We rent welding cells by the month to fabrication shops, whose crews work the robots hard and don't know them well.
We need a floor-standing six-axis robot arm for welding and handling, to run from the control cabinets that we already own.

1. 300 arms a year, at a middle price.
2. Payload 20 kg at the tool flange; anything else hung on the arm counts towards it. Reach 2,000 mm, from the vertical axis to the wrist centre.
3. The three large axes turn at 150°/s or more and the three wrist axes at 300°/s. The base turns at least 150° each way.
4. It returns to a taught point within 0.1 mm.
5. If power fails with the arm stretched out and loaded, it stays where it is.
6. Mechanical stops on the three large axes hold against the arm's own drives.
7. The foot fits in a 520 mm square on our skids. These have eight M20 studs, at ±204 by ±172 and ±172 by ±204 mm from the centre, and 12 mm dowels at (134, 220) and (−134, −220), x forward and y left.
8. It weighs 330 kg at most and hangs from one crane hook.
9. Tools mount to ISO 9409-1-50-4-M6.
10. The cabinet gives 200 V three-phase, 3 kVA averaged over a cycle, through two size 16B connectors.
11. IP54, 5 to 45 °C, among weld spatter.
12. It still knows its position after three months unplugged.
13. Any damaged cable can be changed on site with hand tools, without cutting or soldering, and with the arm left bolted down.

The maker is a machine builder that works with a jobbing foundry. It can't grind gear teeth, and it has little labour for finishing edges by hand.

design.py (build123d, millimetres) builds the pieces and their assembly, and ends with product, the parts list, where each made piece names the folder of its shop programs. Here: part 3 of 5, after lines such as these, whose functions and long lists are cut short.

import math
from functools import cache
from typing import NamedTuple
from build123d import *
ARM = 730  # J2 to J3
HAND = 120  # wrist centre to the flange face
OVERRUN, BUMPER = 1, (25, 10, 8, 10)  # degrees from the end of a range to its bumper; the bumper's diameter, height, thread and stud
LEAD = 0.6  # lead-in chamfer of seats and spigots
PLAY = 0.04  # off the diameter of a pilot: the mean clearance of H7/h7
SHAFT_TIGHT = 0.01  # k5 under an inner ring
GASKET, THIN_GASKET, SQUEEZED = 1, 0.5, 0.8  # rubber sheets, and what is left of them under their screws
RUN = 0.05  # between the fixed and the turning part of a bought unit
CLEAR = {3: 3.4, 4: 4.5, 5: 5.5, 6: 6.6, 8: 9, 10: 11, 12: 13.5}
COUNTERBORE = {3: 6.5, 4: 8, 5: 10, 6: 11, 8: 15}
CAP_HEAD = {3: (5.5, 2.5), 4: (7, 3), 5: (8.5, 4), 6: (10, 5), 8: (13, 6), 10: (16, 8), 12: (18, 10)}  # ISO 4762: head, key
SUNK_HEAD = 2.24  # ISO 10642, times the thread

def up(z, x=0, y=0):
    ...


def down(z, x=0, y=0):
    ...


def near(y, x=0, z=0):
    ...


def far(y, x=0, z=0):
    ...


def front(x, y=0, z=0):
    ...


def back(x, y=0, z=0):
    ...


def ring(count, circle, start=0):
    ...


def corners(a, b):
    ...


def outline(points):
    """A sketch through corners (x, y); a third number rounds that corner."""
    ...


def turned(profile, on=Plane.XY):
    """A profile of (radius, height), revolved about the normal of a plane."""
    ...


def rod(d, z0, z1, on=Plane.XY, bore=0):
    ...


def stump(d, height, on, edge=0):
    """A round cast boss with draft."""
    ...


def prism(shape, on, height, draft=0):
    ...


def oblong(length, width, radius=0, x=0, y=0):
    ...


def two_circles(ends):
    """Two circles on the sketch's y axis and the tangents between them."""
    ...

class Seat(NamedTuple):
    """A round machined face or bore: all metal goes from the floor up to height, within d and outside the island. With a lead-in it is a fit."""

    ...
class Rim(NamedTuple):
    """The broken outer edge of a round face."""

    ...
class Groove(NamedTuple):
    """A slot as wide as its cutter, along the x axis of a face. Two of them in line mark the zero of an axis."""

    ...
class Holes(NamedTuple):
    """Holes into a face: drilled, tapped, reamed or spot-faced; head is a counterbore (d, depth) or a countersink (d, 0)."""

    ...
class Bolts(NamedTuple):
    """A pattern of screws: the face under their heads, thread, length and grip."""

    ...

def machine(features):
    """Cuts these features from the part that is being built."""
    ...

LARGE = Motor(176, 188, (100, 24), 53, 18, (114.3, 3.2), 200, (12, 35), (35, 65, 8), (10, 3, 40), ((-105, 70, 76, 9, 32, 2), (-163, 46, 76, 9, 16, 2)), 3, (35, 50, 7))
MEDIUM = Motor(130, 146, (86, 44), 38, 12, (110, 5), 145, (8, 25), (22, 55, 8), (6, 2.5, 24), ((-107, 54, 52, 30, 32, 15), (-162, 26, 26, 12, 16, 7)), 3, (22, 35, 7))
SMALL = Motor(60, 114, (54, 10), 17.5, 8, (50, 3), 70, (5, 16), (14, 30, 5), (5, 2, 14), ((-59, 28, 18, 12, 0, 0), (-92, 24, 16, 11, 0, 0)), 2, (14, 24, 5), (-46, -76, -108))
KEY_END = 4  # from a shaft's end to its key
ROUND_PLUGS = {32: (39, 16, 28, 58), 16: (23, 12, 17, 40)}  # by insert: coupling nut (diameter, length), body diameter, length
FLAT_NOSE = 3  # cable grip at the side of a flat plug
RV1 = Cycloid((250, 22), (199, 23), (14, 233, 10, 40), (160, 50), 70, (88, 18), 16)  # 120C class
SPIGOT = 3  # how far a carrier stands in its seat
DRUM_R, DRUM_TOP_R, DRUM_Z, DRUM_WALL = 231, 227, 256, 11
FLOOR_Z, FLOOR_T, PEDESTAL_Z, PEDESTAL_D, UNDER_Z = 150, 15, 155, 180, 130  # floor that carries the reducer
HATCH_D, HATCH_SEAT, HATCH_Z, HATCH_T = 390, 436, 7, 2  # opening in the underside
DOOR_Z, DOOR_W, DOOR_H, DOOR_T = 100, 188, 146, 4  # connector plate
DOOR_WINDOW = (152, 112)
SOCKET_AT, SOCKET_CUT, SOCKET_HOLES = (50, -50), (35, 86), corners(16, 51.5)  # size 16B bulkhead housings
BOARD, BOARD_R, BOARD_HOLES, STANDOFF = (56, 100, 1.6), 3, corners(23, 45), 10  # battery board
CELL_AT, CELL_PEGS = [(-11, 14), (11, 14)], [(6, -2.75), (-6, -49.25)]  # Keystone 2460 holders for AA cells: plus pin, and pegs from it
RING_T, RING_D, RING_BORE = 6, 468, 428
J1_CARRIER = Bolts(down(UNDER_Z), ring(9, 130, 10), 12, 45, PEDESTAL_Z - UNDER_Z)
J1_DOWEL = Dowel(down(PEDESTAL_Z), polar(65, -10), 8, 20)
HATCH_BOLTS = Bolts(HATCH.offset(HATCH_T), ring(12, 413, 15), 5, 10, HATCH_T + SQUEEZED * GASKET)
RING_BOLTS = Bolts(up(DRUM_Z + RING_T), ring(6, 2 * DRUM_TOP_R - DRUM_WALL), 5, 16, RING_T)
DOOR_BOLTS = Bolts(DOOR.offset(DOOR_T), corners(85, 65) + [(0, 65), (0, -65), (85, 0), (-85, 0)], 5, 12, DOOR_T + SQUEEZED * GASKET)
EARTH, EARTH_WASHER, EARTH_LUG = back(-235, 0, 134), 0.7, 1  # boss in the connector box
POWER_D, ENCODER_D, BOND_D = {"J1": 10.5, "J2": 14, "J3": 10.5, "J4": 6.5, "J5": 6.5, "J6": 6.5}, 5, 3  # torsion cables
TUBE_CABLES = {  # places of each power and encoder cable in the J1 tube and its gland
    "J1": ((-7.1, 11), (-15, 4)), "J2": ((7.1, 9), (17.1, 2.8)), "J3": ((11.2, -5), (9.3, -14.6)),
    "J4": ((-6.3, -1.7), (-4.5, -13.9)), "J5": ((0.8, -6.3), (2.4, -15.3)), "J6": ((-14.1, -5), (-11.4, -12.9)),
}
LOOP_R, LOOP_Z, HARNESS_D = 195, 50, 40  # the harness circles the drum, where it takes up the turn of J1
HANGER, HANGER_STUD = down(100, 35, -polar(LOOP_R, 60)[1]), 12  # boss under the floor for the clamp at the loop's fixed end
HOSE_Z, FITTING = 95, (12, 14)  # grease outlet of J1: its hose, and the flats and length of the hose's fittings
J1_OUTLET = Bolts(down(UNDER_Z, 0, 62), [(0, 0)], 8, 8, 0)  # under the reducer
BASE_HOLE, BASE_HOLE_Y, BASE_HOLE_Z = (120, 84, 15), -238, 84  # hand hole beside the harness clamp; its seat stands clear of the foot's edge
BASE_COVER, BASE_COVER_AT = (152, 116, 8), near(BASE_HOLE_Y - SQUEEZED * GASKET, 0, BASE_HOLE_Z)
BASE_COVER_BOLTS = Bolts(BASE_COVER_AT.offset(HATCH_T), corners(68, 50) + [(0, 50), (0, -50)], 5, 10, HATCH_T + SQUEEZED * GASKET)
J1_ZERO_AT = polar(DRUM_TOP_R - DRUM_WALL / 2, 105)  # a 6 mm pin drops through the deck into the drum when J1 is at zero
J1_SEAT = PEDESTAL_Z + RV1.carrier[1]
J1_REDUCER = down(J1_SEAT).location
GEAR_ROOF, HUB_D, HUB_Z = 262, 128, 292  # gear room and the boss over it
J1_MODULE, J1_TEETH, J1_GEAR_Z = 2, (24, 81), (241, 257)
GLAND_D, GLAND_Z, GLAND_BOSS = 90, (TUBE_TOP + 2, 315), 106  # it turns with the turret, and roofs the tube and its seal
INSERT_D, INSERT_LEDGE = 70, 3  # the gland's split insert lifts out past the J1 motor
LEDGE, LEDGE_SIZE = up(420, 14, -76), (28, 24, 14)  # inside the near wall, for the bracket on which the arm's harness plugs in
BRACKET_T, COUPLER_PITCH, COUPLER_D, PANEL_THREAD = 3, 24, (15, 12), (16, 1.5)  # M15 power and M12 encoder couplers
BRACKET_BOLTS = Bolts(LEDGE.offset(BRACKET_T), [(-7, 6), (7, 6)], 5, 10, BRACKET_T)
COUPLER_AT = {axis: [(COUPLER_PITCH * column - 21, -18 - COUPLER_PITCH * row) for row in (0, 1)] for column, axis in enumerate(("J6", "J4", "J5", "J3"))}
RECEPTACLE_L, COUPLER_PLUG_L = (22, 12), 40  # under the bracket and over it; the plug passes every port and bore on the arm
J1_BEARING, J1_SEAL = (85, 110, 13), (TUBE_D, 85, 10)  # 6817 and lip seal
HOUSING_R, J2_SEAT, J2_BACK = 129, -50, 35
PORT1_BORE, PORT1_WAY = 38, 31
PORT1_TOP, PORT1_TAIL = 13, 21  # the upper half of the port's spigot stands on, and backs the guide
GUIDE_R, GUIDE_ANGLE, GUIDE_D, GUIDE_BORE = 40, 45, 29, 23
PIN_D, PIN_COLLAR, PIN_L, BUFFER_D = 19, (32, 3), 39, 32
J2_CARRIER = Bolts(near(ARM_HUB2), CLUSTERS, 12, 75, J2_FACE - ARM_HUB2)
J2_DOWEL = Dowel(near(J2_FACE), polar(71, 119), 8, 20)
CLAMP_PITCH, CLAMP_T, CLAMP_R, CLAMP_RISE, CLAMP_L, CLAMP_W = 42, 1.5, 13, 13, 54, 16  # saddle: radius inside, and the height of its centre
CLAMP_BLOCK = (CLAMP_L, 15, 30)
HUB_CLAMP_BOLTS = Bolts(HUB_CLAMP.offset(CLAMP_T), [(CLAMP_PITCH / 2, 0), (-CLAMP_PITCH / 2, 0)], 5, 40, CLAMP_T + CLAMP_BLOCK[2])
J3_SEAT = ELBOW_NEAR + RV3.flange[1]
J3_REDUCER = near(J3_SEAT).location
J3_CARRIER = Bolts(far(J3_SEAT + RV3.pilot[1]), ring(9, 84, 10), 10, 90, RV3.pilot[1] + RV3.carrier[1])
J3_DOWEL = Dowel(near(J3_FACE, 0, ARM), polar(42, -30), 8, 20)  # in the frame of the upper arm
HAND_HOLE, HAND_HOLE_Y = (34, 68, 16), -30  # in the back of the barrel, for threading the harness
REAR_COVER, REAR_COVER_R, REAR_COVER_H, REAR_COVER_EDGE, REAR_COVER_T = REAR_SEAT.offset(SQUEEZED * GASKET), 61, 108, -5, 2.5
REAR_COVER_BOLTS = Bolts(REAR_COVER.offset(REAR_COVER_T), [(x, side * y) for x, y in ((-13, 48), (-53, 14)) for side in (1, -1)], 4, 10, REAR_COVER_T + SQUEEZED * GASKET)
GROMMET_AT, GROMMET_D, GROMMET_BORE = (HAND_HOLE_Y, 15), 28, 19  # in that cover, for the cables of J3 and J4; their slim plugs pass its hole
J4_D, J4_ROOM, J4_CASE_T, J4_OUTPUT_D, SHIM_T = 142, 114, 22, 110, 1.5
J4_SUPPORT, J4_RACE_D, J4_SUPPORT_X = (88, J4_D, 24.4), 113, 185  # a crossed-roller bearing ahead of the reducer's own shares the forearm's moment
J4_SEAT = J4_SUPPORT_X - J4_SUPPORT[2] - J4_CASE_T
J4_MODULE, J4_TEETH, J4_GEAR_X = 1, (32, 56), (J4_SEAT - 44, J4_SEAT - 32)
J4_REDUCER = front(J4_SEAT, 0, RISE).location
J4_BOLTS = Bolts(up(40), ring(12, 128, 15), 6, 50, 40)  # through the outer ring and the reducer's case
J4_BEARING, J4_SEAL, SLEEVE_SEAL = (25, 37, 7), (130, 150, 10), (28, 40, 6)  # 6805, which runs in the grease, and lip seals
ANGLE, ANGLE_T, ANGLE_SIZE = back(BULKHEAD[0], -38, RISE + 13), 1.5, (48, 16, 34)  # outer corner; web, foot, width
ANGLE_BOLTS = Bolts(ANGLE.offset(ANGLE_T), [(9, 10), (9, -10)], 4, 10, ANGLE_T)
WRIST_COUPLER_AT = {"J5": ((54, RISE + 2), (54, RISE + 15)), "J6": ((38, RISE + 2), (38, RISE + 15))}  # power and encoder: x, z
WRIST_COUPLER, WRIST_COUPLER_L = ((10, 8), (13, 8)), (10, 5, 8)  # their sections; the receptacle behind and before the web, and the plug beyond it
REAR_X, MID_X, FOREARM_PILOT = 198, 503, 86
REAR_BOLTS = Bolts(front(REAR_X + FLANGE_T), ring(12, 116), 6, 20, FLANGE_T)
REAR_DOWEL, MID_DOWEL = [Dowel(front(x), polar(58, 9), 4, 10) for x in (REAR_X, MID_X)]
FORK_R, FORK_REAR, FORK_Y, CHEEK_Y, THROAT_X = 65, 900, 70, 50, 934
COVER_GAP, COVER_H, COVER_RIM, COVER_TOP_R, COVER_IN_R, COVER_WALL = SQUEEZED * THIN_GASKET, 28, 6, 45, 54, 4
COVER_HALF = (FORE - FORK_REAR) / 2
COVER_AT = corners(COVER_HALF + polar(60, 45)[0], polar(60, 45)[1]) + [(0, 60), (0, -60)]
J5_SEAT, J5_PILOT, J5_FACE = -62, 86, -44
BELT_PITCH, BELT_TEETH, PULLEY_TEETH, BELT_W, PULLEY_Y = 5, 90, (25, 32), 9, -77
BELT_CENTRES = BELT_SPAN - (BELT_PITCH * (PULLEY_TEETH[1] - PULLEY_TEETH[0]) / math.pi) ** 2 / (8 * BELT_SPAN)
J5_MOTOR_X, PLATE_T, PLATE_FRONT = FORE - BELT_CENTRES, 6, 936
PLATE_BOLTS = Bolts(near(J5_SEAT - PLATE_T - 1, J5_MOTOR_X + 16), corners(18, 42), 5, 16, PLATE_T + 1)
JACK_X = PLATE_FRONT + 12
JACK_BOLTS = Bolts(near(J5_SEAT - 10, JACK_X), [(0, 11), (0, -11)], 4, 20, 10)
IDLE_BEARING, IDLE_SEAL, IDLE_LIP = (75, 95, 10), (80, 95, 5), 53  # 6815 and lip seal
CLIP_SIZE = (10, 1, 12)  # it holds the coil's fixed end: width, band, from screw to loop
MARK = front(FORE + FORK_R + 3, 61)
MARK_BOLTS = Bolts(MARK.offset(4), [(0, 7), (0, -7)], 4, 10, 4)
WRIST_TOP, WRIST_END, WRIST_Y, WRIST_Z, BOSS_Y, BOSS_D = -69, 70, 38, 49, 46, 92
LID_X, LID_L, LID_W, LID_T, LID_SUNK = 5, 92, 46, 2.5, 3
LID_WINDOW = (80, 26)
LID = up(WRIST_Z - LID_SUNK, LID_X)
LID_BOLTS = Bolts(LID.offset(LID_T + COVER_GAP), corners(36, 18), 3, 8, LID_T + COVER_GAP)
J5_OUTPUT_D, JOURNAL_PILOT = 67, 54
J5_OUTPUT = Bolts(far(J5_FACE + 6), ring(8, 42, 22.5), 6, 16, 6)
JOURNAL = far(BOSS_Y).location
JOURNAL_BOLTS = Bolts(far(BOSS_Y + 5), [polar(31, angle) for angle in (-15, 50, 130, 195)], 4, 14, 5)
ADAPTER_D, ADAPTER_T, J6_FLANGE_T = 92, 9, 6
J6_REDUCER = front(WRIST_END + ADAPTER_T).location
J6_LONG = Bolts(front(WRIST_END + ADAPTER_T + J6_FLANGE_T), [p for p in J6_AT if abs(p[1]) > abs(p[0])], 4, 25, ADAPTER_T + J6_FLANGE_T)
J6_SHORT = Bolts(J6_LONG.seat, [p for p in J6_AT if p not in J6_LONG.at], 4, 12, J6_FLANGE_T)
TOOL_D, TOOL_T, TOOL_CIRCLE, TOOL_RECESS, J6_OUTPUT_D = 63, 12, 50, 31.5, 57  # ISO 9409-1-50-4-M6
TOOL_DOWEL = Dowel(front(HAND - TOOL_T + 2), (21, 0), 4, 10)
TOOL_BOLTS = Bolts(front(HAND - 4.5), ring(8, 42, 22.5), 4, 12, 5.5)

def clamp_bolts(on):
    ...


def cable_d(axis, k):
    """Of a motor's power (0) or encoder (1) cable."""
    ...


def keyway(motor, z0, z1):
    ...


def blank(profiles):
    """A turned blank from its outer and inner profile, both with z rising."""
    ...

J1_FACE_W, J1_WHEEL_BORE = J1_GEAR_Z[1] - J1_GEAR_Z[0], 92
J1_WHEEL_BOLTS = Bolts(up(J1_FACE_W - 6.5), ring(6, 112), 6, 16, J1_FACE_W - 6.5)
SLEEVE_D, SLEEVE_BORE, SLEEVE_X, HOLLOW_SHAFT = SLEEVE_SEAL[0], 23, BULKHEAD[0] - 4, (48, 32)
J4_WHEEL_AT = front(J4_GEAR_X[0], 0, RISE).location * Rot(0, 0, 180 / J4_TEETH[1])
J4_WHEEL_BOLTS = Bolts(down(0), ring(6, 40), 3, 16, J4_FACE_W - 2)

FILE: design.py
HUB_T, HUB_PILOT = REAR_X - J4_SUPPORT_X, 4
J4_HUB_AT, J4_SUPPORT_AT = front(REAR_X).location, front(J4_SEAT + J4_CASE_T).location
J4_HUB_BOLTS = Bolts(up(-5.5), ring(12, 100, 15), 5, 40, HUB_T - 5.5 + J4_SUPPORT[2] + SHIM_T)  # through the inner ring into the reducer's output
J4_HUB = (
    [(J4_SUPPORT[0] / 2 - LEAD, -HUB_T - HUB_PILOT), ((J4_SUPPORT[0] - PLAY) / 2, LEAD - HUB_T - HUB_PILOT), ((J4_SUPPORT[0] - PLAY) / 2, -HUB_T), (J4_OUTPUT_D / 2 - 0.5, -HUB_T), (J4_OUTPUT_D / 2 - 0.5, 1 - HUB_T),
     (J4_SEAL[0] / 2 - 0.5, 1 - HUB_T), (J4_SEAL[0] / 2, 1.5 - HUB_T), (J4_SEAL[0] / 2, -1), (J4_SEAL[0] / 2 - 1, 0), ((FOREARM_PILOT - PLAY) / 2, 0), ((FOREARM_PILOT - PLAY) / 2, SPIGOT - LEAD), (FOREARM_PILOT / 2 - LEAD, SPIGOT)],
    [(SLEEVE_D / 2 + LEAD, -HUB_T - HUB_PILOT), (SLEEVE_D / 2, LEAD - HUB_T - HUB_PILOT), (SLEEVE_D / 2, SPIGOT - LEAD), (SLEEVE_D / 2 + LEAD, SPIGOT)],
)
J4_HUB_HOLES = [J4_HUB_BOLTS._replace(grip=HUB_T - 5.5).clear(5.5), REAR_BOLTS.seen_from(J4_HUB_AT).tapped(HUB_T - 1), REAR_DOWEL.seen_from(J4_HUB_AT).tight()]
SLEEVE_L = REAR_X + SPIGOT - SLEEVE_X
CABLE_SLEEVE = (
    [(SLEEVE_D / 2 - 0.8, 0), (SLEEVE_D / 2 - 0.05, 2), (SLEEVE_D / 2 - 0.05, SLEEVE_L - 16), (SLEEVE_D / 2 + 0.02, SLEEVE_L - 15), (SLEEVE_D / 2 + 0.02, SLEEVE_L), (17, SLEEVE_L), (17, SLEEVE_L + 3)],
    [(SLEEVE_BORE / 2 + 0.8, 0), (SLEEVE_BORE / 2, 0.8), (SLEEVE_BORE / 2, SLEEVE_L + 1), (SLEEVE_BORE / 2 + 2, SLEEVE_L + 3)],
)


def make_j4_hub():
    with BuildPart() as part:
        add(blank(J4_HUB))
        machine(J4_HUB_HOLES)
    return part.part


def make_cable_sleeve():
    with BuildPart() as part:
        add(blank(CABLE_SLEEVE))
    return part.part


JOURNAL_SHOULDER = IDLE_LIP + IDLE_SEAL[2] + 1 - BOSS_Y
CLIP_GROOVE = (JOURNAL_SHOULDER + IDLE_BEARING[2], 2.65, 72)  # DIN 471 for 75: z, width, diameter
JOURNAL_L, JOURNAL_BORE, JOURNAL_ROOM, JOURNAL_FLANGE = 32, 50, 66, 10
IDLE_JOURNAL = (
    [(JOURNAL_PILOT / 2 - LEAD, -4), ((JOURNAL_PILOT - PLAY) / 2, LEAD - 4), ((JOURNAL_PILOT - PLAY) / 2, 0), (IDLE_SEAL[0] / 2 - 1, 0), (IDLE_SEAL[0] / 2, 2), (IDLE_SEAL[0] / 2, JOURNAL_SHOULDER),
     (IDLE_BEARING[0] / 2, JOURNAL_SHOULDER), (IDLE_BEARING[0] / 2, JOURNAL_L - LEAD), (IDLE_BEARING[0] / 2 - LEAD, JOURNAL_L)],
    [(JOURNAL_BORE / 2 + 0.6, -4), (JOURNAL_BORE / 2, -3.4), (JOURNAL_BORE / 2, JOURNAL_FLANGE - 1.5), (JOURNAL_BORE / 2 + 1.5, JOURNAL_FLANGE), (JOURNAL_ROOM / 2, JOURNAL_FLANGE),
     (JOURNAL_ROOM / 2, JOURNAL_L - 1), (JOURNAL_ROOM / 2 + 1, JOURNAL_L)],
)
JOURNAL_CUTS = [
    *[Seat(up(JOURNAL_BOLTS.grip, *at), COUNTERBORE[4], JOURNAL_L - JOURNAL_BOLTS.grip) for at in JOURNAL_BOLTS.at],
    JOURNAL_BOLTS.seen_from(JOURNAL).clear(),
]


def make_idle_journal():
    with BuildPart() as part:
        add(blank(IDLE_JOURNAL))
        z, width, d = CLIP_GROOVE
        add(rod(IDLE_SEAL[0], z, z + width, bore=d), mode=Mode.SUBTRACT)
        machine(JOURNAL_CUTS)
    return part.part


ADAPTER_AT, J6_SPIGOT = front(WRIST_END).location, (58, 4)
J6_ADAPTER = (
    [(ADAPTER_D / 2 - LEAD, 0), ((ADAPTER_D - PLAY) / 2, LEAD), ((ADAPTER_D - PLAY) / 2, ADAPTER_T - LEAD), (ADAPTER_D / 2 - LEAD, ADAPTER_T)],
    [(SMALL.pilot[0] / 2 + 0.3, 0), (SMALL.pilot[0] / 2, 0.3), (SMALL.pilot[0] / 2, ADAPTER_T - J6_SPIGOT[1] - 0.5), (J6_SPIGOT[0] / 2, ADAPTER_T - J6_SPIGOT[1] - 0.5), (J6_SPIGOT[0] / 2, ADAPTER_T - 0.4), (J6_SPIGOT[0] / 2 + 0.4, ADAPTER_T)],
)
J6_ADAPTER_HOLES = [
    Holes(up(ADAPTER_T), J6_LONG.at, CLEAR[4], ADAPTER_T),
    Holes(up(ADAPTER_T), J6_SHORT.at, 4, ADAPTER_T, "tapped"),
    Holes(up(ADAPTER_T), SMALL.bolts().at, 5, ADAPTER_T, "tapped"),
    Groove(up(ADAPTER_T, ADAPTER_D / 2), 8),  # zero of J6
]


def make_j6_adapter():
    with BuildPart() as part:
        add(blank(J6_ADAPTER))
        machine(J6_ADAPTER_HOLES)
    return part.part


TOOL_AT = front(HAND).location
TOOL_FLANGE = (
    [(TOOL_D / 2 - 0.4, -TOOL_T), (TOOL_D / 2, 0.4 - TOOL_T), (TOOL_D / 2, -0.8), (TOOL_D / 2 - 0.8, 0)],
    [(J6_OUTPUT_D / 2 + 0.4, -TOOL_T), (J6_OUTPUT_D / 2, 0.4 - TOOL_T), (J6_OUTPUT_D / 2, 2 - TOOL_T), (10, 2 - TOOL_T), (10, -6), (TOOL_RECESS / 2, -6), (TOOL_RECESS / 2, -0.3), (TOOL_RECESS / 2 + 0.3, 0)],
)
TOOL_HOLES = [
    TOOL_BOLTS.seen_from(TOOL_AT).clear(4.5),
    Holes(up(0), ring(4, TOOL_CIRCLE, 45), 6, TOOL_T, "tapped"),
    Holes(up(0), [(0, TOOL_CIRCLE / 2)], 6, 6, "reamed", False),
    Holes(up(0), [TOOL_DOWEL.at], TOOL_DOWEL.sliding().d, TOOL_T - 1, "reamed"),
    Groove(up(0, TOOL_D / 2), 8),  # zero of J6
]


def make_tool_flange():
    with BuildPart() as part:
        add(blank(TOOL_FLANGE))
        machine(TOOL_HOLES)
    return part.part


# ================================================================ flat pieces: a sketch for the laser, from z = 0 up
def pierced(shape, *patterns):
    with BuildSketch() as sketch:
        add(shape)
        for points, d in patterns:
            with Locations(*points):
                Circle(d / 2, mode=Mode.SUBTRACT)
    return sketch.sketch


def disc(d, bore=0):
    with BuildSketch() as sketch:
        Circle(d / 2)
        if bore:
            Circle(bore / 2, mode=Mode.SUBTRACT)
    return sketch.sketch


def bottom_plate_flat():
    return pierced(disc(HATCH_SEAT - 2), (HATCH_BOLTS.at, CLEAR[5] + 0.5))


def make_bottom_plate():
    with BuildPart() as part:
        extrude(bottom_plate_flat(), HATCH_T)
    return part.part


def bottom_gasket_flat():
    return pierced(disc(HATCH_SEAT - 2, HATCH_D), (HATCH_BOLTS.at, CLEAR[5] + 0.5))


def make_bottom_gasket():
    with BuildPart() as part:
        extrude(bottom_gasket_flat(), GASKET)
    return part.part


def base_cover_flat():
    return pierced(oblong(*BASE_COVER), (BASE_COVER_BOLTS.at, CLEAR[5] + 0.5))


def make_base_cover():
    with BuildPart() as part:
        extrude(base_cover_flat(), HATCH_T)
    return part.part


def base_cover_gasket_flat():
    with BuildSketch() as sketch:
        add(base_cover_flat())
        add(oblong(*BASE_HOLE), mode=Mode.SUBTRACT)
    return sketch.sketch


def make_base_cover_gasket():
    with BuildPart() as part:
        extrude(base_cover_gasket_flat(), GASKET)
    return part.part


DRUM_RING_HOLES = [RING_BOLTS.seen_from(Pos(0, 0, DRUM_Z)).countersunk(), Holes(up(RING_T), [J1_ZERO_AT], 7, RING_T)]
DRUM_RING_RIMS = {"top": Rim(up(RING_T), RING_D), "underside": Rim(down(0), RING_D)}


def make_drum_ring():
    with BuildPart() as part:
        extrude(disc(RING_D, RING_BORE), RING_T)
        machine([*DRUM_RING_HOLES, *DRUM_RING_RIMS.values()])
    return part.part


SOCKET_Z = DOOR_T + SQUEEZED * GASKET
SOCKET_BOLTS = Bolts(up(SOCKET_Z + 4), [(x + a, b) for x in SOCKET_AT for a, b in SOCKET_HOLES], 4, 10, SOCKET_Z + 4 - DOOR_T)


def connector_plate_flat():
    with BuildSketch() as sketch:
        add(pierced(oblong(DOOR_W, DOOR_H, 8), (DOOR_BOLTS.at, CLEAR[5] + 0.5), (BOARD_HOLES, CLEAR[3])))
        with Locations(*[(x, 0) for x in SOCKET_AT]):
            RectangleRounded(*SOCKET_CUT, 2, mode=Mode.SUBTRACT)
    return sketch.sketch


def make_connector_plate():
    with BuildPart() as part:
        extrude(connector_plate_flat(), DOOR_T)
        machine([SOCKET_BOLTS.tapped(DOOR_T)])
    return part.part


def connector_gasket_flat():
    with BuildSketch() as sketch:
        add(pierced(oblong(DOOR_W, DOOR_H, 8), (DOOR_BOLTS.at, CLEAR[5] + 0.5)))
        RectangleRounded(*DOOR_WINDOW, 10, mode=Mode.SUBTRACT)
    return sketch.sketch


def make_connector_gasket():
    with BuildPart() as part:
        extrude(connector_gasket_flat(), GASKET)
    return part.part


def make_battery_board():
    with BuildPart() as part:
        extrude(pierced(oblong(*BOARD[:2], BOARD_R), (BOARD_HOLES, 3.2), ([(x + a, y + b) for x, y in CELL_AT for a, b in CELL_PEGS], 2.65)), BOARD[2])
    return part.part


def rear_cover_blank():
    with BuildSketch() as sketch:
        Circle(REAR_COVER_R)
        add(oblong(100, REAR_COVER_H, 6, REAR_COVER_EDGE - 50), mode=Mode.INTERSECT)
    return pierced(sketch.sketch, (REAR_COVER_BOLTS.at, CLEAR[4] + 0.3))


def elbow_cover_flat():
    return pierced(rear_cover_blank(), ([GROMMET_AT], GROMMET_D))


def make_elbow_cover():
    with BuildPart() as part:
        extrude(elbow_cover_flat(), REAR_COVER_T)
    return part.part


def elbow_gasket_flat():
    with BuildSketch() as sketch:
        add(rear_cover_blank())
        add(oblong(*HAND_HOLE, HAND_HOLE_Y), mode=Mode.SUBTRACT)
    return sketch.sketch


def make_elbow_gasket():
    with BuildPart() as part:
        extrude(elbow_gasket_flat(), GASKET)
    return part.part


def j4_shim_flat():
    """Ground to the measured step between its reducer's output and its bearing's inner ring, within 0.005, so that the two bearings don't strain each other."""
    return pierced(disc(J4_OUTPUT_D - 1, J4_SUPPORT[0]), (J4_HUB_BOLTS.at, CLEAR[5] + 0.3))


def make_j4_shim():
    with BuildPart() as part:
        extrude(j4_shim_flat(), SHIM_T)
    return part.part


def coupler_bracket_flat():
    columns, rows = (sorted({at[k] for pair in COUPLER_AT.values() for at in pair}) for k in (0, 1))
    (left, right), (low, high), edge = (columns[0] - 12, columns[-1] + 12), (rows[0] - 12, rows[-1] + 12), LEDGE.origin.Y - 1
    tab = [(LEDGE.origin.X + way * LEDGE_SIZE[0] / 2, y, 3) for way, y in ((-1, low), (-1, edge), (1, edge), (1, low))]
    shape = outline([(left, high, 10), (left, low, 10), *tab, (right, low, 11), (right, high, 10)])
    return pierced(shape, ([at for pair in COUPLER_AT.values() for at in pair], PANEL_THREAD[0] + 0.3), ([(p.position.X, p.position.Y) for p in BRACKET_BOLTS.places()], CLEAR[5] + 0.3))


def make_coupler_bracket():
    with BuildPart() as part:
        extrude(coupler_bracket_flat(), BRACKET_T)
    return part.part


# In its own frame the angle's foot lies on z = 0 and runs along x from the outer corner, and its web stands along z.
ANGLE_WINDOWS = [(ANGLE.origin.X - x, ANGLE.origin.Z - z, *WRIST_COUPLER[k]) for pair in WRIST_COUPLER_AT.values() for k, (x, z) in enumerate(pair)]  # up the web, across it, size
WINDOW_PLAY = 0.2


def make_coupler_angle():
    t, (web, foot, width) = ANGLE_T, ANGLE_SIZE
    with BuildPart() as part:
        with BuildSketch(near(width / 2)):
            add(outline([(0, 0, 2 * t), (foot, 0), (foot, t), (t, t, t), (t, web), (0, web)]))
        extrude(amount=width)
        with BuildSketch(front(0)):
            for high, across, length, wide in ANGLE_WINDOWS:
                add(oblong(wide + WINDOW_PLAY, length + WINDOW_PLAY, 0, across, high))
        extrude(amount=t, mode=Mode.SUBTRACT)
        machine([ANGLE_BOLTS.seen_from(ANGLE.location).clear()])
    return part.part


CLAMP_BLOCK_HOLES = Holes(up(CLAMP_BLOCK[2]), HUB_CLAMP_BOLTS.at, CLEAR[5], CLAMP_BLOCK[2])


def make_clamp_block():
    with BuildPart() as part:
        Box(*CLAMP_BLOCK, align=(Align.CENTER, Align.CENTER, Align.MIN))
        machine([CLAMP_BLOCK_HOLES])
    return part.part


def cover_gasket_flat():
    with BuildSketch() as sketch:
        add(pierced(oblong(2 * (COVER_HALF + FORK_R) - 1, 2 * FORK_R - 1, FORK_R - 0.5), (COVER_AT, CLEAR[4])))
        SlotOverall(2 * (COVER_HALF + COVER_IN_R) + 1, 2 * COVER_IN_R + 1, mode=Mode.SUBTRACT)
    return sketch.sketch


def make_cover_gasket():
    with BuildPart() as part:
        extrude(cover_gasket_flat(), THIN_GASKET)
    return part.part


def lid_gasket_flat():
    with BuildSketch() as sketch:
        add(pierced(wrist_lid_flat(), (LID_BOLTS.at, CLEAR[3])))
        RectangleRounded(*LID_WINDOW, 5, mode=Mode.SUBTRACT)
    return sketch.sketch


def make_lid_gasket():
    with BuildPart() as part:
        extrude(lid_gasket_flat(), THIN_GASKET)
    return part.part


LID_AT = LID.offset(COVER_GAP).location
LID_HOLES = LID_BOLTS.seen_from(LID_AT).countersunk()


def wrist_lid_flat():
    return oblong(LID_L, LID_W, 5)


def make_wrist_lid():
    with BuildPart() as part:
        extrude(wrist_lid_flat(), LID_T)
        machine([LID_HOLES])
    return part.part


PLATE_AT = near(J5_SEAT, J5_MOTOR_X).location
PLATE_HOLES = Holes(up(PLATE_T), SMALL.bolts().at, 5, PLATE_T, "tapped")


def motor_plate_flat():
    centre, edge = FORK_REAR - J5_MOTOR_X, PLATE_FRONT - J5_MOTOR_X
    with BuildSketch() as sketch:
        with BuildLine():
            ThreePointArc((centre, 52), (centre - 52, 0), (centre, -52))
            Polyline((centre, -52), (edge, -52), (edge, 52), (centre, 52))
        make_face()
        fillet(sketch.vertices().group_by(Axis.X)[-1], 3)
        Circle(SMALL.pilot[0] / 2 + 0.2, mode=Mode.SUBTRACT)
        with Locations(*[(place.position.X - J5_MOTOR_X - 1, place.position.Z) for place in PLATE_BOLTS.places()]):
            SlotOverall(11, 6, mode=Mode.SUBTRACT)
    return sketch.sketch


def make_motor_plate():
    with BuildPart() as part:
        extrude(motor_plate_flat(), PLATE_T)
        machine([PLATE_HOLES])
    return part.part


JACK_AT, JACK_BLOCK = near(J5_SEAT, JACK_X).location, (10, 32, 10)
JACK_THREAD = Holes(front(JACK_BLOCK[0] / 2, 0, 4.5), [(0, 0)], 4, JACK_BLOCK[0], "tapped")
JACK_HOLES = [JACK_BOLTS.seen_from(JACK_AT).clear(), JACK_THREAD]


def make_jack_block():
    with BuildPart() as part:
        Box(*JACK_BLOCK, align=(Align.CENTER, Align.CENTER, Align.MIN))
        machine(JACK_HOLES)
    return part.part


MARK_HOLES = MARK_BOLTS.seen_from(MARK.location).clear()


def zero_mark_flat():
    """A pointer with a notch, by which J5 is set to zero."""
    return outline([(-7, -12, 1), (7, -12, 1), (7, 12, 1), (-7, 12, 1), (-7, 3), (-4, 0, 0.5), (-7, -3)])


def make_zero_mark():
    with BuildPart() as part:
        extrude(zero_mark_flat(), MARK_BOLTS.grip)
        machine([MARK_HOLES])
    return part.part


def make_cable_clamp():
    t, r, h, end = CLAMP_T, CLAMP_R, CLAMP_RISE, CLAMP_L / 2
    with BuildPart() as part:
        with BuildSketch(near(CLAMP_W / 2)):
            with BuildLine():
                for side in (1, -1):
                    FilletPolyline((side * r, h), (side * r, 0), (side * end, 0), radius=2 * t)
                    Line((side * end, 0), (side * end, t))
                    FilletPolyline((side * end, t), (side * (r + t), t), (side * (r + t), h), radius=t)
                CenterArc((0, h), r, 0, 180)
                CenterArc((0, h), r + t, 0, 180)
            make_face()
        extrude(amount=CLAMP_W)
        machine([clamp_bolts(up(0)).clear()])
    return part.part


# ================================================================ bought parts
def hexagon(flats, z0, z1):
    return prism(outline(ring(6, flats / math.cos(math.radians(30)))), up(z0), z1 - z0)


def shank(d, length):
    tip = min(0.12 * d, 0.6)
    return [(0, -length), (d / 2 - tip, -length), (d / 2, tip - length)]


@cache
def make_cap_screw(d, length):  # ISO 4762
    head, key = CAP_HEAD[d]
    with BuildPart() as part:
        add(turned([*shank(d, length), (d / 2, 0), (head / 2, 0), (head / 2, 0.9 * d), (head / 2 - 0.09 * d, d), (0, d)]))
        add(hexagon(key, 0.45 * d, d), mode=Mode.SUBTRACT)
    return part.part


@cache
def make_button_screw(d, length):  # ISO 7380
    head, high, key = {3: (5.7, 1.65, 2), 5: (9.5, 2.75, 3), 6: (10.5, 3.3, 4), 8: (14, 4.4, 5)}[d]
    with BuildPart() as part:
        add(turned([*shank(d, length), (d / 2, 0), (head / 2, 0), (head / 2, 0.15 * high), (0.45 * head, 0.45 * high), (0.62 * key, high), (0, high)]))
        add(hexagon(key, 0.3 * high, high), mode=Mode.SUBTRACT)
    return part.part


@cache
def make_sunk_screw(d, length):  # ISO 10642
    head = SUNK_HEAD * d
    with BuildPart() as part:
        add(turned([*shank(d, length), (d / 2, (d - head) / 2), (head / 2, 0), (0, 0)]))
        add(hexagon({3: 2, 5: 3}[d], -0.4 * d, 0), mode=Mode.SUBTRACT)
    return part.part


@cache
def make_set_screw(d, length):  # ISO 4026
    with BuildPart() as part:
        add(turned([*shank(d, length), (d / 2, 0), (0, 0)]))
        add(hexagon(d / 2, -max(2.3, 0.39 * d), 0), mode=Mode.SUBTRACT)
    return part.part


def make_hex_nut(flats, thread, height):
    with BuildPart() as part:
        add(hexagon(flats, 0, height))
        Hole(thread / 2)
    return part.part


def make_ring(bore, d, width):
    """A washer, or a bearing in one piece."""
    with BuildPart() as part:
        extrude(disc(d, bore), width)
    return part.part


def make_bearing_ring(size, outer):  # the balls are drawn as one bead on the inner ring, in the outer ring's groove
    bore, d, width = size
    r, bead = bore / 2 + 0.16 * (d - bore) + RUN * outer, 0.12 * (d - bore)
    side = (d if outer else bore) / 2
    with BuildPart() as part:
        add(turned([(side, 0), (r, 0), (r, width / 2 - bead), (r + bead, width / 2), (r, width / 2 + bead), (r, width), (side, width)]))
    return part.part


def make_o_ring(bore, cord):
    with BuildPart() as part:
        Torus((bore + cord) / 2, cord / 2)
    return part.part


def make_lip_seal(size):
    r, outer, width = size[0] / 2, size[1] / 2, size[2]
    with BuildPart() as part:
        add(turned([(r + 0.8, 0), (r - 0.25, 0.25 * width), (r + 0.8, 0.6 * width), (r + 0.8, width), (outer, width), (outer, 0), (outer - 1.5, 0), (outer - 1.5, width - 1.5), (r + 2.2, width - 1.5), (r + 2.2, 0)]))
    return part.part


def make_circlip():  # DIN 471, 75
    with BuildPart() as part:
        extrude(disc(82, CLIP_GROOVE[2]), 2.5)
        with Locations((40, 0, 0)):
            Box(20, 6, 10, mode=Mode.SUBTRACT)
    return part.part


def make_buffer():
    with BuildPart() as part:
        add(turned([(0, -PIN_L - 3), (BUFFER_D / 2, -PIN_L - 3, 2), (BUFFER_D / 2, -PIN_COLLAR[1] - 2), (PIN_D / 2 - 0.2, -PIN_COLLAR[1] - 2), (PIN_D / 2 - 0.2, -PIN_L), (0, -PIN_L)]))
    return part.part


def make_bumper_stud():
    with BuildPart() as part:
        add(turned([*shank(*BUMPER[2:]), (BUMPER[2] / 2, 0), (BUMPER[0] / 2, 0), (BUMPER[0] / 2, 1.5), (0, 1.5)]))
    return part.part


def make_bumper_pad():
    with BuildPart() as part:
        add(turned([(0, 1.5), (BUMPER[0] / 2, 1.5), (BUMPER[0] / 2, BUMPER[1], 2), (0, BUMPER[1])]))
    return part.part


def make_grommet(hole, bore, length, over=0.2):  # without a bore it is a blanking plug
    r = hole / 2
    with BuildPart() as part:
        add(turned([(bore / 2, -length), (r - 0.5, -length), (r + over, 2 - length), (r + over, 0), (r + 3, 0), (r + 3, 2, 1), (bore / 2, 2)]))
    return part.part


def make_dowel(dowel):  # ISO 2338
    with BuildPart() as part:
        extrude(disc(dowel.d), dowel.length)
        chamfer(part.edges().filter_by(GeomType.CIRCLE), 0.1 * dowel.d)
    return part.part


def make_liner(hole, bore, length, flare=0):
    """A split rubber or foam bush, a little over the size of its hole, and wider by flare where the cables bend into it."""
    r = 0.51 * hole
    with BuildPart() as part:
        add(turned([((bore + flare) / 2, 0, 0.8), (r, 0), (r, length), (bore / 2, length, 0.8), *[(bore / 2, length - 4)] * bool(flare)]))
    return part.part


def make_port_guide():  # its two halves are drawn as one
    r, bore, foot = PORT1_WAY / 2 + 0.03, GUIDE_BORE / 2, -PORT1_TOP - 3
    with BuildPart() as part:
        with BuildSketch():
            add(disc(GUIDE_D, GUIDE_BORE))
        revolve(axis=Axis((GUIDE_R, 0, 0), (0, 1, 0)), revolution_arc=GUIDE_ANGLE)
        add(turned([(r - 1.2, foot), (r - 0.5, foot), (r, foot + 2), (r, 0), (bore, 0), (bore, -3)]))
    return part.part


def make_tube_gland():
    with BuildPart() as part:
        extrude(disc(1.03 * GLAND_D, INSERT_D - 8), GLAND_Z[1] - GLAND_Z[0])
        chamfer(part.edges().filter_by(GeomType.CIRCLE).group_by(Axis.Z)[0].sort_by(SortBy.RADIUS)[-1], 2)
        add(rod(INSERT_D, INSERT_LEDGE, GLAND_Z[1]), mode=Mode.SUBTRACT)
    return part.part


def make_gland_insert():  # each cable has a hole of its own, slit to the rim; the slits are left off
    with BuildPart() as part:
        extrude(disc(1.02 * INSERT_D), GLAND_Z[1] - GLAND_Z[0] - INSERT_LEDGE)
        chamfer(part.edges().sort_by(Axis.Z)[0], 1.5)
        for axis, pair in TUBE_CABLES.items():
            for k, at in enumerate(pair):
                with Locations(at):
                    Hole(cable_d(axis, k) / 2 - 0.1)
    return part.part


def make_receptacle(k):  # it stands in the bracket from below
    (under, over), r, body = RECEPTACLE_L, COUPLER_D[k] / 2, PANEL_THREAD[0] / 2
    with BuildPart() as part:
        add(turned([(0, -under), (body - 1, -under), (body, 3 - under), (body, -BRACKET_T - 3), (body + 2, -BRACKET_T - 3), (body + 2, -BRACKET_T), (body, -BRACKET_T), (body, 6), (r, 6), (r, over), (0, over)]))
        add(plug_body(2 * r - 5).moved(Pos(0, 0, over)), mode=Mode.SUBTRACT)
    return part.part


def make_coupler_plug(k):
    r, nut = COUPLER_D[k] / 2, RECEPTACLE_L[1] - 6.5
    with BuildPart() as part:
        add(turned([(0, 0), (r, 0), (r, -nut), (r + 1.5, -nut), (r + 1.5, 8), (r + 0.5, 8), (r + 0.5, COUPLER_PLUG_L - nut - 10), (r - 1, COUPLER_PLUG_L - nut), (0, COUPLER_PLUG_L - nut)]))
        add(plug_body(2 * r - 5))
    return part.part


def wrist_insert(k):
    """What goes into a wrist receptacle; one corner is cut as its key."""
    a, b = (size / 2 - 1 for size in WRIST_COUPLER[k])
    return prism(outline([(a - 1.5, b), (-a, b), (-a, -b), (a, -b), (a, b - 1.5)]), up(-6), 6)


def make_wrist_receptacle(k):  # its two barbs snap through the web
    (length, wide), (behind, before, _) = WRIST_COUPLER[k], WRIST_COUPLER_L
    with BuildPart() as part:
        extrude(oblong(length, wide), before)
        extrude(oblong(length, wide), -behind)
        extrude(oblong(length, wide + 3), -1.2)
        for way in (1, -1):
            add(prism(outline([(way * (wide / 2 - 0.5), ANGLE_T + 0.05), (way * (wide / 2 + 0.6), ANGLE_T + 0.05), (way * (wide / 2 - 0.1), before - 0.5), (way * (wide / 2 - 0.5), before - 0.5)]), front(-2), 4))
        add(wrist_insert(k).moved(Pos(0, 0, before)), mode=Mode.SUBTRACT)
    return part.part


def make_wrist_coupler_plug(k):  # it passes between the J6 motor and the wrist's roof
    with BuildPart() as part:
        extrude(oblong(*WRIST_COUPLER[k], 0.5), WRIST_COUPLER_L[2])
        add(wrist_insert(k))
    return part.part

def make_harness_clamp():  # its two halves are drawn as one ring
    with BuildPart() as part:
        add(rod(HARNESS_D + 8, -10, 10, front(0), HARNESS_D))
        add(rod(8, HARNESS_D / 2 + 2, HANGER.origin.Z - LOOP_Z + HANGER_STUD))
    return part.part


def make_cheek_clip():
    width, band, arm = CLIP_SIZE
    loop = (POWER_D["J6"], POWER_D["J6"] + ENCODER_D + 0.5)
    with BuildPart() as part:
        with BuildSketch(front(-width / 2)):
            add(oblong(arm + 6, band, 0, (6 - arm) / 2, band / 2))
            add(oblong(loop[0] + 2 * band, loop[1] + 2 * band, loop[0] / 2 + band - 0.1, -arm, loop[1] / 2 + band))
            add(oblong(*loop, loop[0] / 2 - 0.1, -arm, loop[1] / 2 + band), mode=Mode.SUBTRACT)
        extrude(amount=width)
        Hole(CLEAR[4] / 2)
    return part.part


def make_grease_fitting():
    flats, length = FITTING
    with BuildPart() as part:
        add([hexagon(flats, 0, length), rod(J1_OUTLET.d, -J1_OUTLET.length, 0)])
        Hole(2)
    return part.part


def make_earth_lug():
    with BuildPart() as part:
        extrude(pierced(two_circles(((0, 6), (9, 3))), ([(0, 0)], 6.4)), EARTH_LUG)
        add(rod(6, 10, 19, far(0, 0, 3.2)))
    return part.part


def motor_inside(m):
    """Diameter and z range of the stator, the brake and the two bearings."""
    wide, bearing = m.frame - 10, m.shaft[0] * 1.9
    return {
        "stator": (wide, -0.64 * m.length, -m.flange - 0.05 * m.length),
        "brake": (0.8 * wide, -0.87 * m.length, -0.69 * m.length),
        "front": (bearing, -m.flange, -0.3 * m.flange),
        "rear": (bearing, -0.97 * m.length, -0.97 * m.length + 0.7 * m.flange),
        "encoder": (0.8 * m.cap[0], -m.length - 0.75 * m.cap[1], -m.length - 1),
    }


def o_ring_groove(d, cord, z):
    """In a face that looks up: for a ring of this bore, squeezed by a fifth."""
    return rod(d + 2.5 * cord, z - 0.8 * cord, z, bore=d - 0.2 * cord)


def motor_seal(m):
    return round(m.pilot[0] + m.cord - 0.4), m.cord


def make_motor_case(m):
    half = m.frame / 2
    with BuildPart() as part:
        with BuildSketch():
            Rectangle(m.frame, m.frame)
            Circle(m.circle / 2 + 1.15 * m.screw[0], mode=Mode.INTERSECT)
        extrude(amount=-m.flange)
        with BuildSketch(up(-m.flange)):
            Rectangle(m.frame, m.frame)
            with Locations(*corners(half, half)):
                Circle(half - m.notch, mode=Mode.SUBTRACT)
        extrude(amount=m.flange - m.length)
        add(rod(m.pilot[0] - PLAY, 0, m.pilot[1]))
        add(turned([(0, -m.length), (m.cap[0] / 2, -m.length), (m.cap[0] / 2, -m.length - m.cap[1], 0.15 * m.cap[1]), (0, -m.length - m.cap[1])]))
        for z in m.joints:
            add(prism(oblong(m.frame + 2, m.frame + 2), up(z), 0.5) - prism(oblong(m.frame - 1, m.frame - 1), up(z), 0.5), mode=Mode.SUBTRACT)
        for angle in range(0, 360, 90):  # heads of its tie screws
            head = 0.06 * m.frame
            add(stump(head, head / 2, Plane(Rot(0, 0, angle) * down(-m.length, m.notch - head, half - 0.6 * head).location), head / 3))
        for k, (z, length, width, height, plug, socket) in enumerate(m.boxes):
            if socket:
                add(prism(oblong(width, length, 2), near(-0.25 * m.cap[0], 0, z), half - 0.25 * m.cap[0] + height))
                add(rod(plug + 7, -socket, 0, m.socket(k)))
                for x, y in corners(width / 2 - 3.5, length / 2 - 3.5) * (min(width, length) > plug + 8):  # heads of the screws in its lid
                    add(stump(4.5, 2, near(-half - height, x, z + y), 0.8))
            add((plug_body(plug) if socket else flat_insert(m.boxes[k])).moved(m.socket(k).location), mode=Mode.SUBTRACT)
        add(rod(m.oil_seal[1], m.pilot[1] - m.oil_seal[2], m.pilot[1]), mode=Mode.SUBTRACT)
        for d, z0, z1 in motor_inside(m).values():
            add(rod(d, z0, z1), mode=Mode.SUBTRACT)
        add(rod(m.shaft[0] + 2, -m.length - 1, m.pilot[1]), mode=Mode.SUBTRACT)
        add(o_ring_groove(*motor_seal(m), 0), mode=Mode.SUBTRACT)
        machine([m.bolts().clear()])
    return part.part


def magnet_d(m):
    return round(0.55 * m.frame)


def make_stator(m):
    d, z0, z1 = motor_inside(m)["stator"]
    with BuildPart() as part:
        add(rod(d, z0, z1, bore=magnet_d(m) + 1))
        with BuildSketch(up(z0)):
            with PolarLocations((d + magnet_d(m)) / 4, 12):
                Rectangle(0.3 * (d - magnet_d(m)), 0.07 * d)
        extrude(amount=z1 - z0, mode=Mode.SUBTRACT)
    return part.part


def shaft_thread(m):
    return Holes(up(m.shaft[1]), [(0, 0)], m.shaft[2], 2.8 * m.shaft[2], "tapped", False)


def make_rotor(m):
    (_, z0, z1), (width, over, length) = motor_inside(m)["stator"], m.key
    r, end = (m.shaft[0] - PLAY / 2) / 2, motor_inside(m)["encoder"][1] + 2
    with BuildPart() as part:
        add(turned([(0, end), (r, end), (r, z0 + RUN), (magnet_d(m) / 2, z0 + RUN), (magnet_d(m) / 2, z1 - RUN), (r, z1 - RUN), (r, m.shaft[1] - 0.5), (r - 0.5, m.shaft[1]), (0, m.shaft[1])]))
        add(prism(oblong(length, width - PLAY / 2, (width - PLAY / 2) / 2), Plane((r - 2, 0, m.shaft[1] - KEY_END - length / 2), (0, 0, 1), (1, 0, 0)), over + 2))
        machine([shaft_thread(m)])
    return part.part


def make_motor_ring(m, which):
    """The brake, the encoder or a bearing, from z = 0 up."""
    d, z0, z1 = motor_inside(m)[which]
    return make_ring(m.shaft[0] + (RUN if which == "front" else 1), d, z1 - z0)


def plug_body(d):
    """What goes into a socket: a round insert with a key."""
    with BuildPart() as part:
        add(rod(d, -6, 0))
        add(prism(oblong(0.2 * d, 0.2 * d, 0, d / 2), up(-6), 6))
    return part.part


def make_plug(d):
    nut, nut_l, body, length = ROUND_PLUGS[d]
    with BuildPart() as part:
        add(plug_body(d))
        add(turned([(0, 0), (nut / 2, 0), (nut / 2, nut_l, 1), (body / 2, nut_l), (body / 2, length - 10), (0.35 * body, length), (0, length)]))
    return part.part


def plug_elbow(d):
    """How high the cable leaves an angled plug, and how far from its axis."""
    _, nut_l, body, length = ROUND_PLUGS[d]
    return nut_l + body / 2 + 1, length - nut_l


def make_angled_plug(d):  # its cable leaves along -x; a power plug's elbow is a split shell, which comes off to let insert and nut through the J1 tube
    (nut, nut_l, body, _), (height, nose) = ROUND_PLUGS[d], plug_elbow(d)
    with BuildPart() as part:
        add(plug_body(d))
        add(turned([(0, 0), (nut / 2, 0), (nut / 2, nut_l, 1), (body / 2, nut_l), (body / 2, height + body / 2, 3), (0, height + body / 2)]))
        add(turned([(0, 0), (0.4 * body, 0), (0.4 * body, nose - 6), (0.3 * body, nose), (0, nose)], back(0, 0, height)))
    return part.part


def flat_insert(box):
    """What goes into the socket of a flat plug; one corner is cut as its key."""
    a, b = box[2] / 2 - 3, box[1] / 2 - 4
    return prism(outline([(a - 3, b), (-a, b), (-a, -b), (a, -b), (a, b - 3)]), up(-3.5), 3.5)


def make_flat_plug(box):  # two captive screws hold it, and its cable leaves along -x
    _, length, width, height, *_ = box
    with BuildPart() as part:
        extrude(oblong(width, length, 2), height)
        add([flat_insert(box), rod(height - 2, 0, width / 2 + FLAT_NOSE, back(0, 0, height / 2))])
        with BuildSketch(up(height)):
            with Locations((0, length / 2 - 3), (0, 3 - length / 2)):
                Circle(1.9)
        extrude(amount=-1, mode=Mode.SUBTRACT)
    return part.part


def make_socket():  # size 16B bulkhead housing with its insert and two levers
    with BuildPart() as part:
        extrude(oblong(43, 113, 4), 4)
        extrude(oblong(43, 93, 4), 27)
        extrude(oblong(SOCKET_CUT[0] - 1, SOCKET_CUT[1] - 6, 2), -14)
        add(prism(oblong(35, 85, 2), up(14), 13), mode=Mode.SUBTRACT)
        with BuildSketch(up(14)):
            with GridLocations(9, 9, 3, 8):
                Circle(1.25)
        extrude(amount=9)
        for y in (-26, 26):
            for x in (21.5, -26.5):
                add(prism(outline([(y - 8, 10, 4), (y + 8, 10, 4), (y + 6, 33, 5), (y - 6, 33, 5)]), front(x), 5))
        machine([Holes(up(4), SOCKET_HOLES, CLEAR[4], 4)])
    return part.part


def make_socket_gasket():
    with BuildPart() as part:
        extrude(pierced(oblong(43, 113, 4), (SOCKET_HOLES, CLEAR[4])), GASKET)
        extrude(oblong(*SOCKET_CUT, 2), GASKET, mode=Mode.SUBTRACT)
    return part.part


def main_bearing(rv):
    """Bore, outside, width and the two heights of a cycloidal reducer's angular-contact bearings."""
    return rv.carrier[0] - 6 + 2 * RUN, rv.carrier[0] + 18, rv.bearing, (3 - rv.pilot[1], rv.carrier[1] - 22)


def make_cycloid_case(rv, *holes):
    (flange, thick), (pilot, behind), (carrier, face) = rv.flange, rv.pilot, rv.carrier
    r, (_, d, width, heights) = (pilot - PLAY) / 2, main_bearing(rv)
    with BuildPart() as part:
        add(turned([(carrier / 2 + 1, -behind), (r - 1, -behind), (r, 1 - behind), (r, 0), (flange / 2, 0), (flange / 2, thick - 1), (flange / 2 - 1, thick), (r, thick), (r, face - 4.5), (r - 1, face - 3.5), (carrier / 2 + 1, face - 3.5)]))
        for z in heights:
            add(rod(d, z, z + width), mode=Mode.SUBTRACT)
        add(rod(pilot + 2, -8, -4, bore=pilot - 4.8), mode=Mode.SUBTRACT)
        machine([rv.bolts().clear(), *holes])
    return part.part


def make_carrier(rv, *holes):
    (_, behind), (d, face), (bore, _, width, heights) = rv.pilot, rv.carrier, main_bearing(rv)
    with BuildPart() as part:
        add(turned([(rv.recess[0] / 2, -behind), ((d - PLAY) / 2, -behind), ((d - PLAY) / 2, face - LEAD), (d / 2 - LEAD, face), (rv.hole / 2, face), (rv.hole / 2, rv.recess[1] - behind), (rv.recess[0] / 2, rv.recess[1] - behind)]))
        for z in heights:
            add(rod(d + 2, z - RUN, z + width + RUN, bore=bore - 2 * RUN), mode=Mode.SUBTRACT)
        add(o_ring_groove(d - 10, 3, face), mode=Mode.SUBTRACT)
        machine(holes)
    return part.part


J1_THREADS = J1_CARRIER.seen_from(J1_REDUCER).tapped()
J1_GREASE_HOLE = Holes(J1_OUTLET.seen_from(J1_REDUCER).seat.offset(UNDER_Z - PEDESTAL_Z), [(0, 0)], 8, RV1.carrier[1] + RV1.pilot[1])  # the way through the reducer
J2_THREADS = J2_CARRIER.seen_from(near(J2_SEAT).location).tapped()
J3_THROUGH = J3_CARRIER.seen_from(J3_REDUCER).clear()
J1_DOWEL_HOLE = J1_DOWEL.seen_from(J1_REDUCER).tight()
J2_DOWEL_HOLE = J2_DOWEL.seen_from(near(J2_SEAT).location).tight()
J3_DOWEL_HOLE = J3_DOWEL.seen_from(near(J3_SEAT, 0, ARM).location).tight()
CENTRE_GEAR_THREADS = J1_WHEEL_BOLTS.tapped(8)
J1_BEARING_Z = GEAR_ROOF + 1


def make_centre_gear():  # its teeth lie in the carrier's recess
    low, shoulder = J1_SEAT + RV1.pilot[1] - RV1.recess[1] + 1 - J1_GEAR_Z[0], J1_BEARING_Z - J1_GEAR_Z[0]
    r, seat, top = (J1_WHEEL_BORE - PLAY / 2) / 2, (J1_BEARING[0] + SHAFT_TIGHT) / 2, shoulder + J1_BEARING[2] + 1
    with BuildPart() as part:
        add(turned([(34, low), (RV1.recess[0] / 2 - RUN, low), (RV1.recess[0] / 2 - RUN, -8), (62, -8), (62, 0), (r, 0), (r, shoulder), (seat, shoulder), (seat, top - LEAD), (seat - LEAD, top), (34, top)]))
        machine([CENTRE_GEAR_THREADS])
    return part.part


def input_bolt(m, grip):
    return Bolts(up(m.shaft[1] + grip), [(0, 0)], 8, 70, grip)


J2_INPUT_BOLT, J3_INPUT_BOLT = input_bolt(LARGE, 50), input_bolt(MEDIUM, 52)


def make_input_gear(m, rv, bolt):  # in the frame of its motor
    hub, neck, bore, end, top = rv.recess[0] / 2 - 1.5, rv.hole / 2 - 1, m.shaft[0] / 2, m.shaft[1], bolt.seat.origin.Z
    with BuildPart() as part:
        add(turned([(bore + LEAD, 10), (hub, 10), (hub, end + 5), (neck, end + 5), (neck, top), (CLEAR[8] / 2, top), (CLEAR[8] / 2, end), (bore, end), (bore, 10 + LEAD)]))
        add(keyway(m, 10, end - 2), mode=Mode.SUBTRACT)
    return part.part


class StrainWave(NamedTuple):
    """Strain-wave unit."""

    case: list  # outer profile, from the input side
    bearing: tuple  # crossed rollers: outside diameter, from, to
    output: tuple  # diameter, from, to, bore
    cup: tuple  # flexspline: diameter, z of its rim
    mouth: float  # of the case, on the input side


def seam(r, z):
    """The chamfers where two rings of a case meet."""
    return [(r, z - 0.5), (r - 0.5, z), (r, z + 0.5)]


SW4 = StrainWave([(J4_ROOM / 2 - 2, -28), (J4_ROOM / 2 - 2, 0), (J4_D / 2 - LEAD, 0), ((J4_D - PLAY) / 2, LEAD), ((J4_D - PLAY) / 2, J4_CASE_T)], (119, 6, 18), (J4_OUTPUT_D, 5, J4_CASE_T - SHIM_T, HOLLOW_SHAFT[1]), (84, -20), HOLLOW_SHAFT[0])
J5_INPUT_BEARINGS = ((17, 26, 5), -14), ((10, 22, 6), 4)  # 6803 in the case and 6900 in the output: size, z; they carry the belt's pull
SW5 = StrainWave([(36, -14), (36, -8), (53.5, -8), (53.5, 0), ((J5_PILOT - PLAY) / 2, 0), ((J5_PILOT - PLAY) / 2, 14.4), (J5_PILOT / 2 - LEAD, 15)], (80, 6, 14), (J5_OUTPUT_D, 4, J5_FACE - J5_SEAT, 0), (62, -8), J5_INPUT_BEARINGS[0][0][1] - 2 * RUN)
SW6 = StrainWave([((J6_SPIGOT[0] - PLAY) / 2, -J6_SPIGOT[1]), ((J6_SPIGOT[0] - PLAY) / 2, 0), (ADAPTER_D / 2, 0), (ADAPTER_D / 2, J6_FLANGE_T), (35.5, J6_FLANGE_T), *seam(35.5, 10), *seam(35.5, 17), (35.5, 26)], (66, 18, 25), (J6_OUTPUT_D, 17, 31, 0), (51, 0), 51)  # open behind, so that it goes on over the wave generator
J6_WAVE_HUB = 24
J4_THREADS = J4_HUB_BOLTS.placed(Pos(0, 0, REAR_X - J4_SEAT)).tapped()
J4_CASE_HOLES = Holes(up(J4_CASE_T), J4_BOLTS.at, CLEAR[6], J4_CASE_T)
J4_WAVE_THREADS = J4_WHEEL_BOLTS.placed(J4_REDUCER.inverse() * J4_WHEEL_AT).tapped()
J5_THREADS = J5_OUTPUT.seen_from(far(J5_SEAT).location).tapped(12)
J6_THREADS = TOOL_BOLTS.seen_from(J6_REDUCER).tapped()
J6_WAVE_BOLT = Bolts(up(SMALL.shaft[1] + 3), [(0, 0)], 5, 12, 3)


def make_circular_spline(sw, holes, rivets=0):
    (z0, z1), (d, b0, b1), (out, o0, *_), (cup, rim) = (sw.case[0][1], sw.case[-1][1]), sw.bearing, sw.output, sw.cup
    with BuildPart() as part:
        add(turned([*sw.case, (out / 2 + 0.5, z1), (out / 2 + 0.5, o0 - 0.5), (0, o0 - 0.5), (0, z0)]))
        add([rod(cup + 2 * RUN, rim - 1, o0), rod(sw.mouth + 2 * RUN, z0, rim)], mode=Mode.SUBTRACT)
        add(rod(d, b0, b1), mode=Mode.SUBTRACT)
        if rivets:
            with BuildSketch(up(z1)):
                with PolarLocations(sw.case[-1][0] - 2.4, rivets):
                    Circle(2.2)
            extrude(amount=2.2)
        machine([holes])
    return part.part


def make_crossed_rollers(sw):
    return make_ring(sw.output[0] - 3 + 2 * RUN, sw.bearing[0], sw.bearing[2] - sw.bearing[1])


def make_j4_support(outer):
    bore, d, width = J4_SUPPORT
    with BuildPart() as part:
        extrude(disc(d - PLAY, J4_RACE_D + 2 * RUN) if outer else disc(J4_RACE_D, bore), width)
        case_bolts = J4_BOLTS.seen_from(Pos(0, 0, J4_CASE_T))._replace(grip=J4_BOLTS.grip - J4_CASE_T)
        machine([case_bolts.clear(width - case_bolts.grip) if outer else Holes(up(width), J4_HUB_BOLTS.at, CLEAR[5], width)])
    return part.part


def make_flexspline(sw, *holes, room=()):
    (d, z0, z1, bore), (cup, rim) = sw.output, sw.cup
    with BuildPart() as part:
        add(turned([(cup / 2 - 1, rim), (cup / 2, rim), (cup / 2, z0), ((d - PLAY) / 2, z0), ((d - PLAY) / 2, z1 - 0.4), (d / 2 - 0.4, z1), (bore / 2, z1), (bore / 2, z0), (cup / 2 - 1, z0)]))
        add(rod(d + 2, sw.bearing[1] - RUN, sw.bearing[2] + RUN, bore=d - 3), mode=Mode.SUBTRACT)
        if room:
            add(rod(room[0], z0, z0 + room[1]), mode=Mode.SUBTRACT)
        machine(holes)
    return part.part


def wave_cam(sw, bore=0):
    return rod(sw.cup[0] - 2.2, sw.cup[1] + 0.5, sw.cup[1] + 0.14 * sw.cup[0], bore=bore)


def make_j4_wave_generator():
    with BuildPart() as part:
        add(rod(HOLLOW_SHAFT[0] - PLAY / 2, J4_GEAR_X[1] - 2 - J4_SEAT, 4, bore=HOLLOW_SHAFT[1]))
        add(wave_cam(SW4, HOLLOW_SHAFT[1]))
        machine([J4_WAVE_THREADS])
    return part.part


def make_j5_wave_generator():
    r, (width, over, length), end = (SMALL.shaft[0] - PLAY / 2) / 2, SMALL.key, SMALL.shaft[1]
    with BuildPart() as part:
        add(turned([(0, -end), (r - 0.5, -end), (r, 0.5 - end), (r, 3), (0, 3)]))
        for (bore, _, wide), z in J5_INPUT_BEARINGS:
            add(rod(bore, min(z, 0), max(z + wide - 0.5, 0)))
        add(wave_cam(SW5))
        add(prism(oblong(length - 2, width - PLAY / 2, (width - PLAY / 2) / 2), Plane((r - 2, 0, KEY_END - end + length / 2 - 2), (0, 0, 1), (1, 0, 0)), over + 2))
    return part.part


def make_j6_wave_generator():  # in the frame of its motor
    bore, end = SMALL.shaft[0] / 2, SMALL.shaft[1]
    with BuildPart() as part:
        add(turned([(bore + LEAD, 6), (J6_WAVE_HUB / 2, 6), (J6_WAVE_HUB / 2, end + 3), (CLEAR[5] / 2, end + 3), (CLEAR[5] / 2, end), (bore, end), (bore, 6 + LEAD)]))
        add(wave_cam(SW6, 2 * bore).moved(Pos(0, 0, ADAPTER_T)))
        add(keyway(SMALL, 6, end - 2), mode=Mode.SUBTRACT)
    return part.part


PULLEY_W = 15
PULLEY_SCREW = Holes(far(30, 0, PULLEY_W / 2), [(0, 0)], 4, 30 - SMALL.shaft[0] / 2 + 1, "tapped")


def pulley_r(teeth):
    return teeth * BELT_PITCH / (2 * math.pi) - 0.57  # HTD 5M, over the teeth


def make_pulley(teeth):
    r = pulley_r(teeth)
    with BuildPart() as part:
        with BuildSketch():
            Circle(r)
            with PolarLocations(r - 0.65, teeth):
                Circle(1.55, mode=Mode.SUBTRACT)
        extrude(amount=PULLEY_W)
        for z in (0, PULLEY_W - 1.5):
            add(rod(2 * r + 6, z, z + 1.5))
        add([rod(SMALL.shaft[0], 0, PULLEY_W), keyway(SMALL, 0, PULLEY_W)], mode=Mode.SUBTRACT)
        machine([PULLEY_SCREW])
    return part.part


def make_belt():  # its teeth are left off
    small, large = map(pulley_r, PULLEY_TEETH)
    with BuildPart() as part:
        extrude(two_circles(((0, small + 1.7), (BELT_CENTRES, large + 1.7))), BELT_W)
        extrude(two_circles(((0, small), (BELT_CENTRES, large))), BELT_W, mode=Mode.SUBTRACT)
    return part.part


def make_j5_input_bearing(k):
    (bore, d, width), _ = J5_INPUT_BEARINGS[k]
    return make_ring(bore + RUN, d, width)
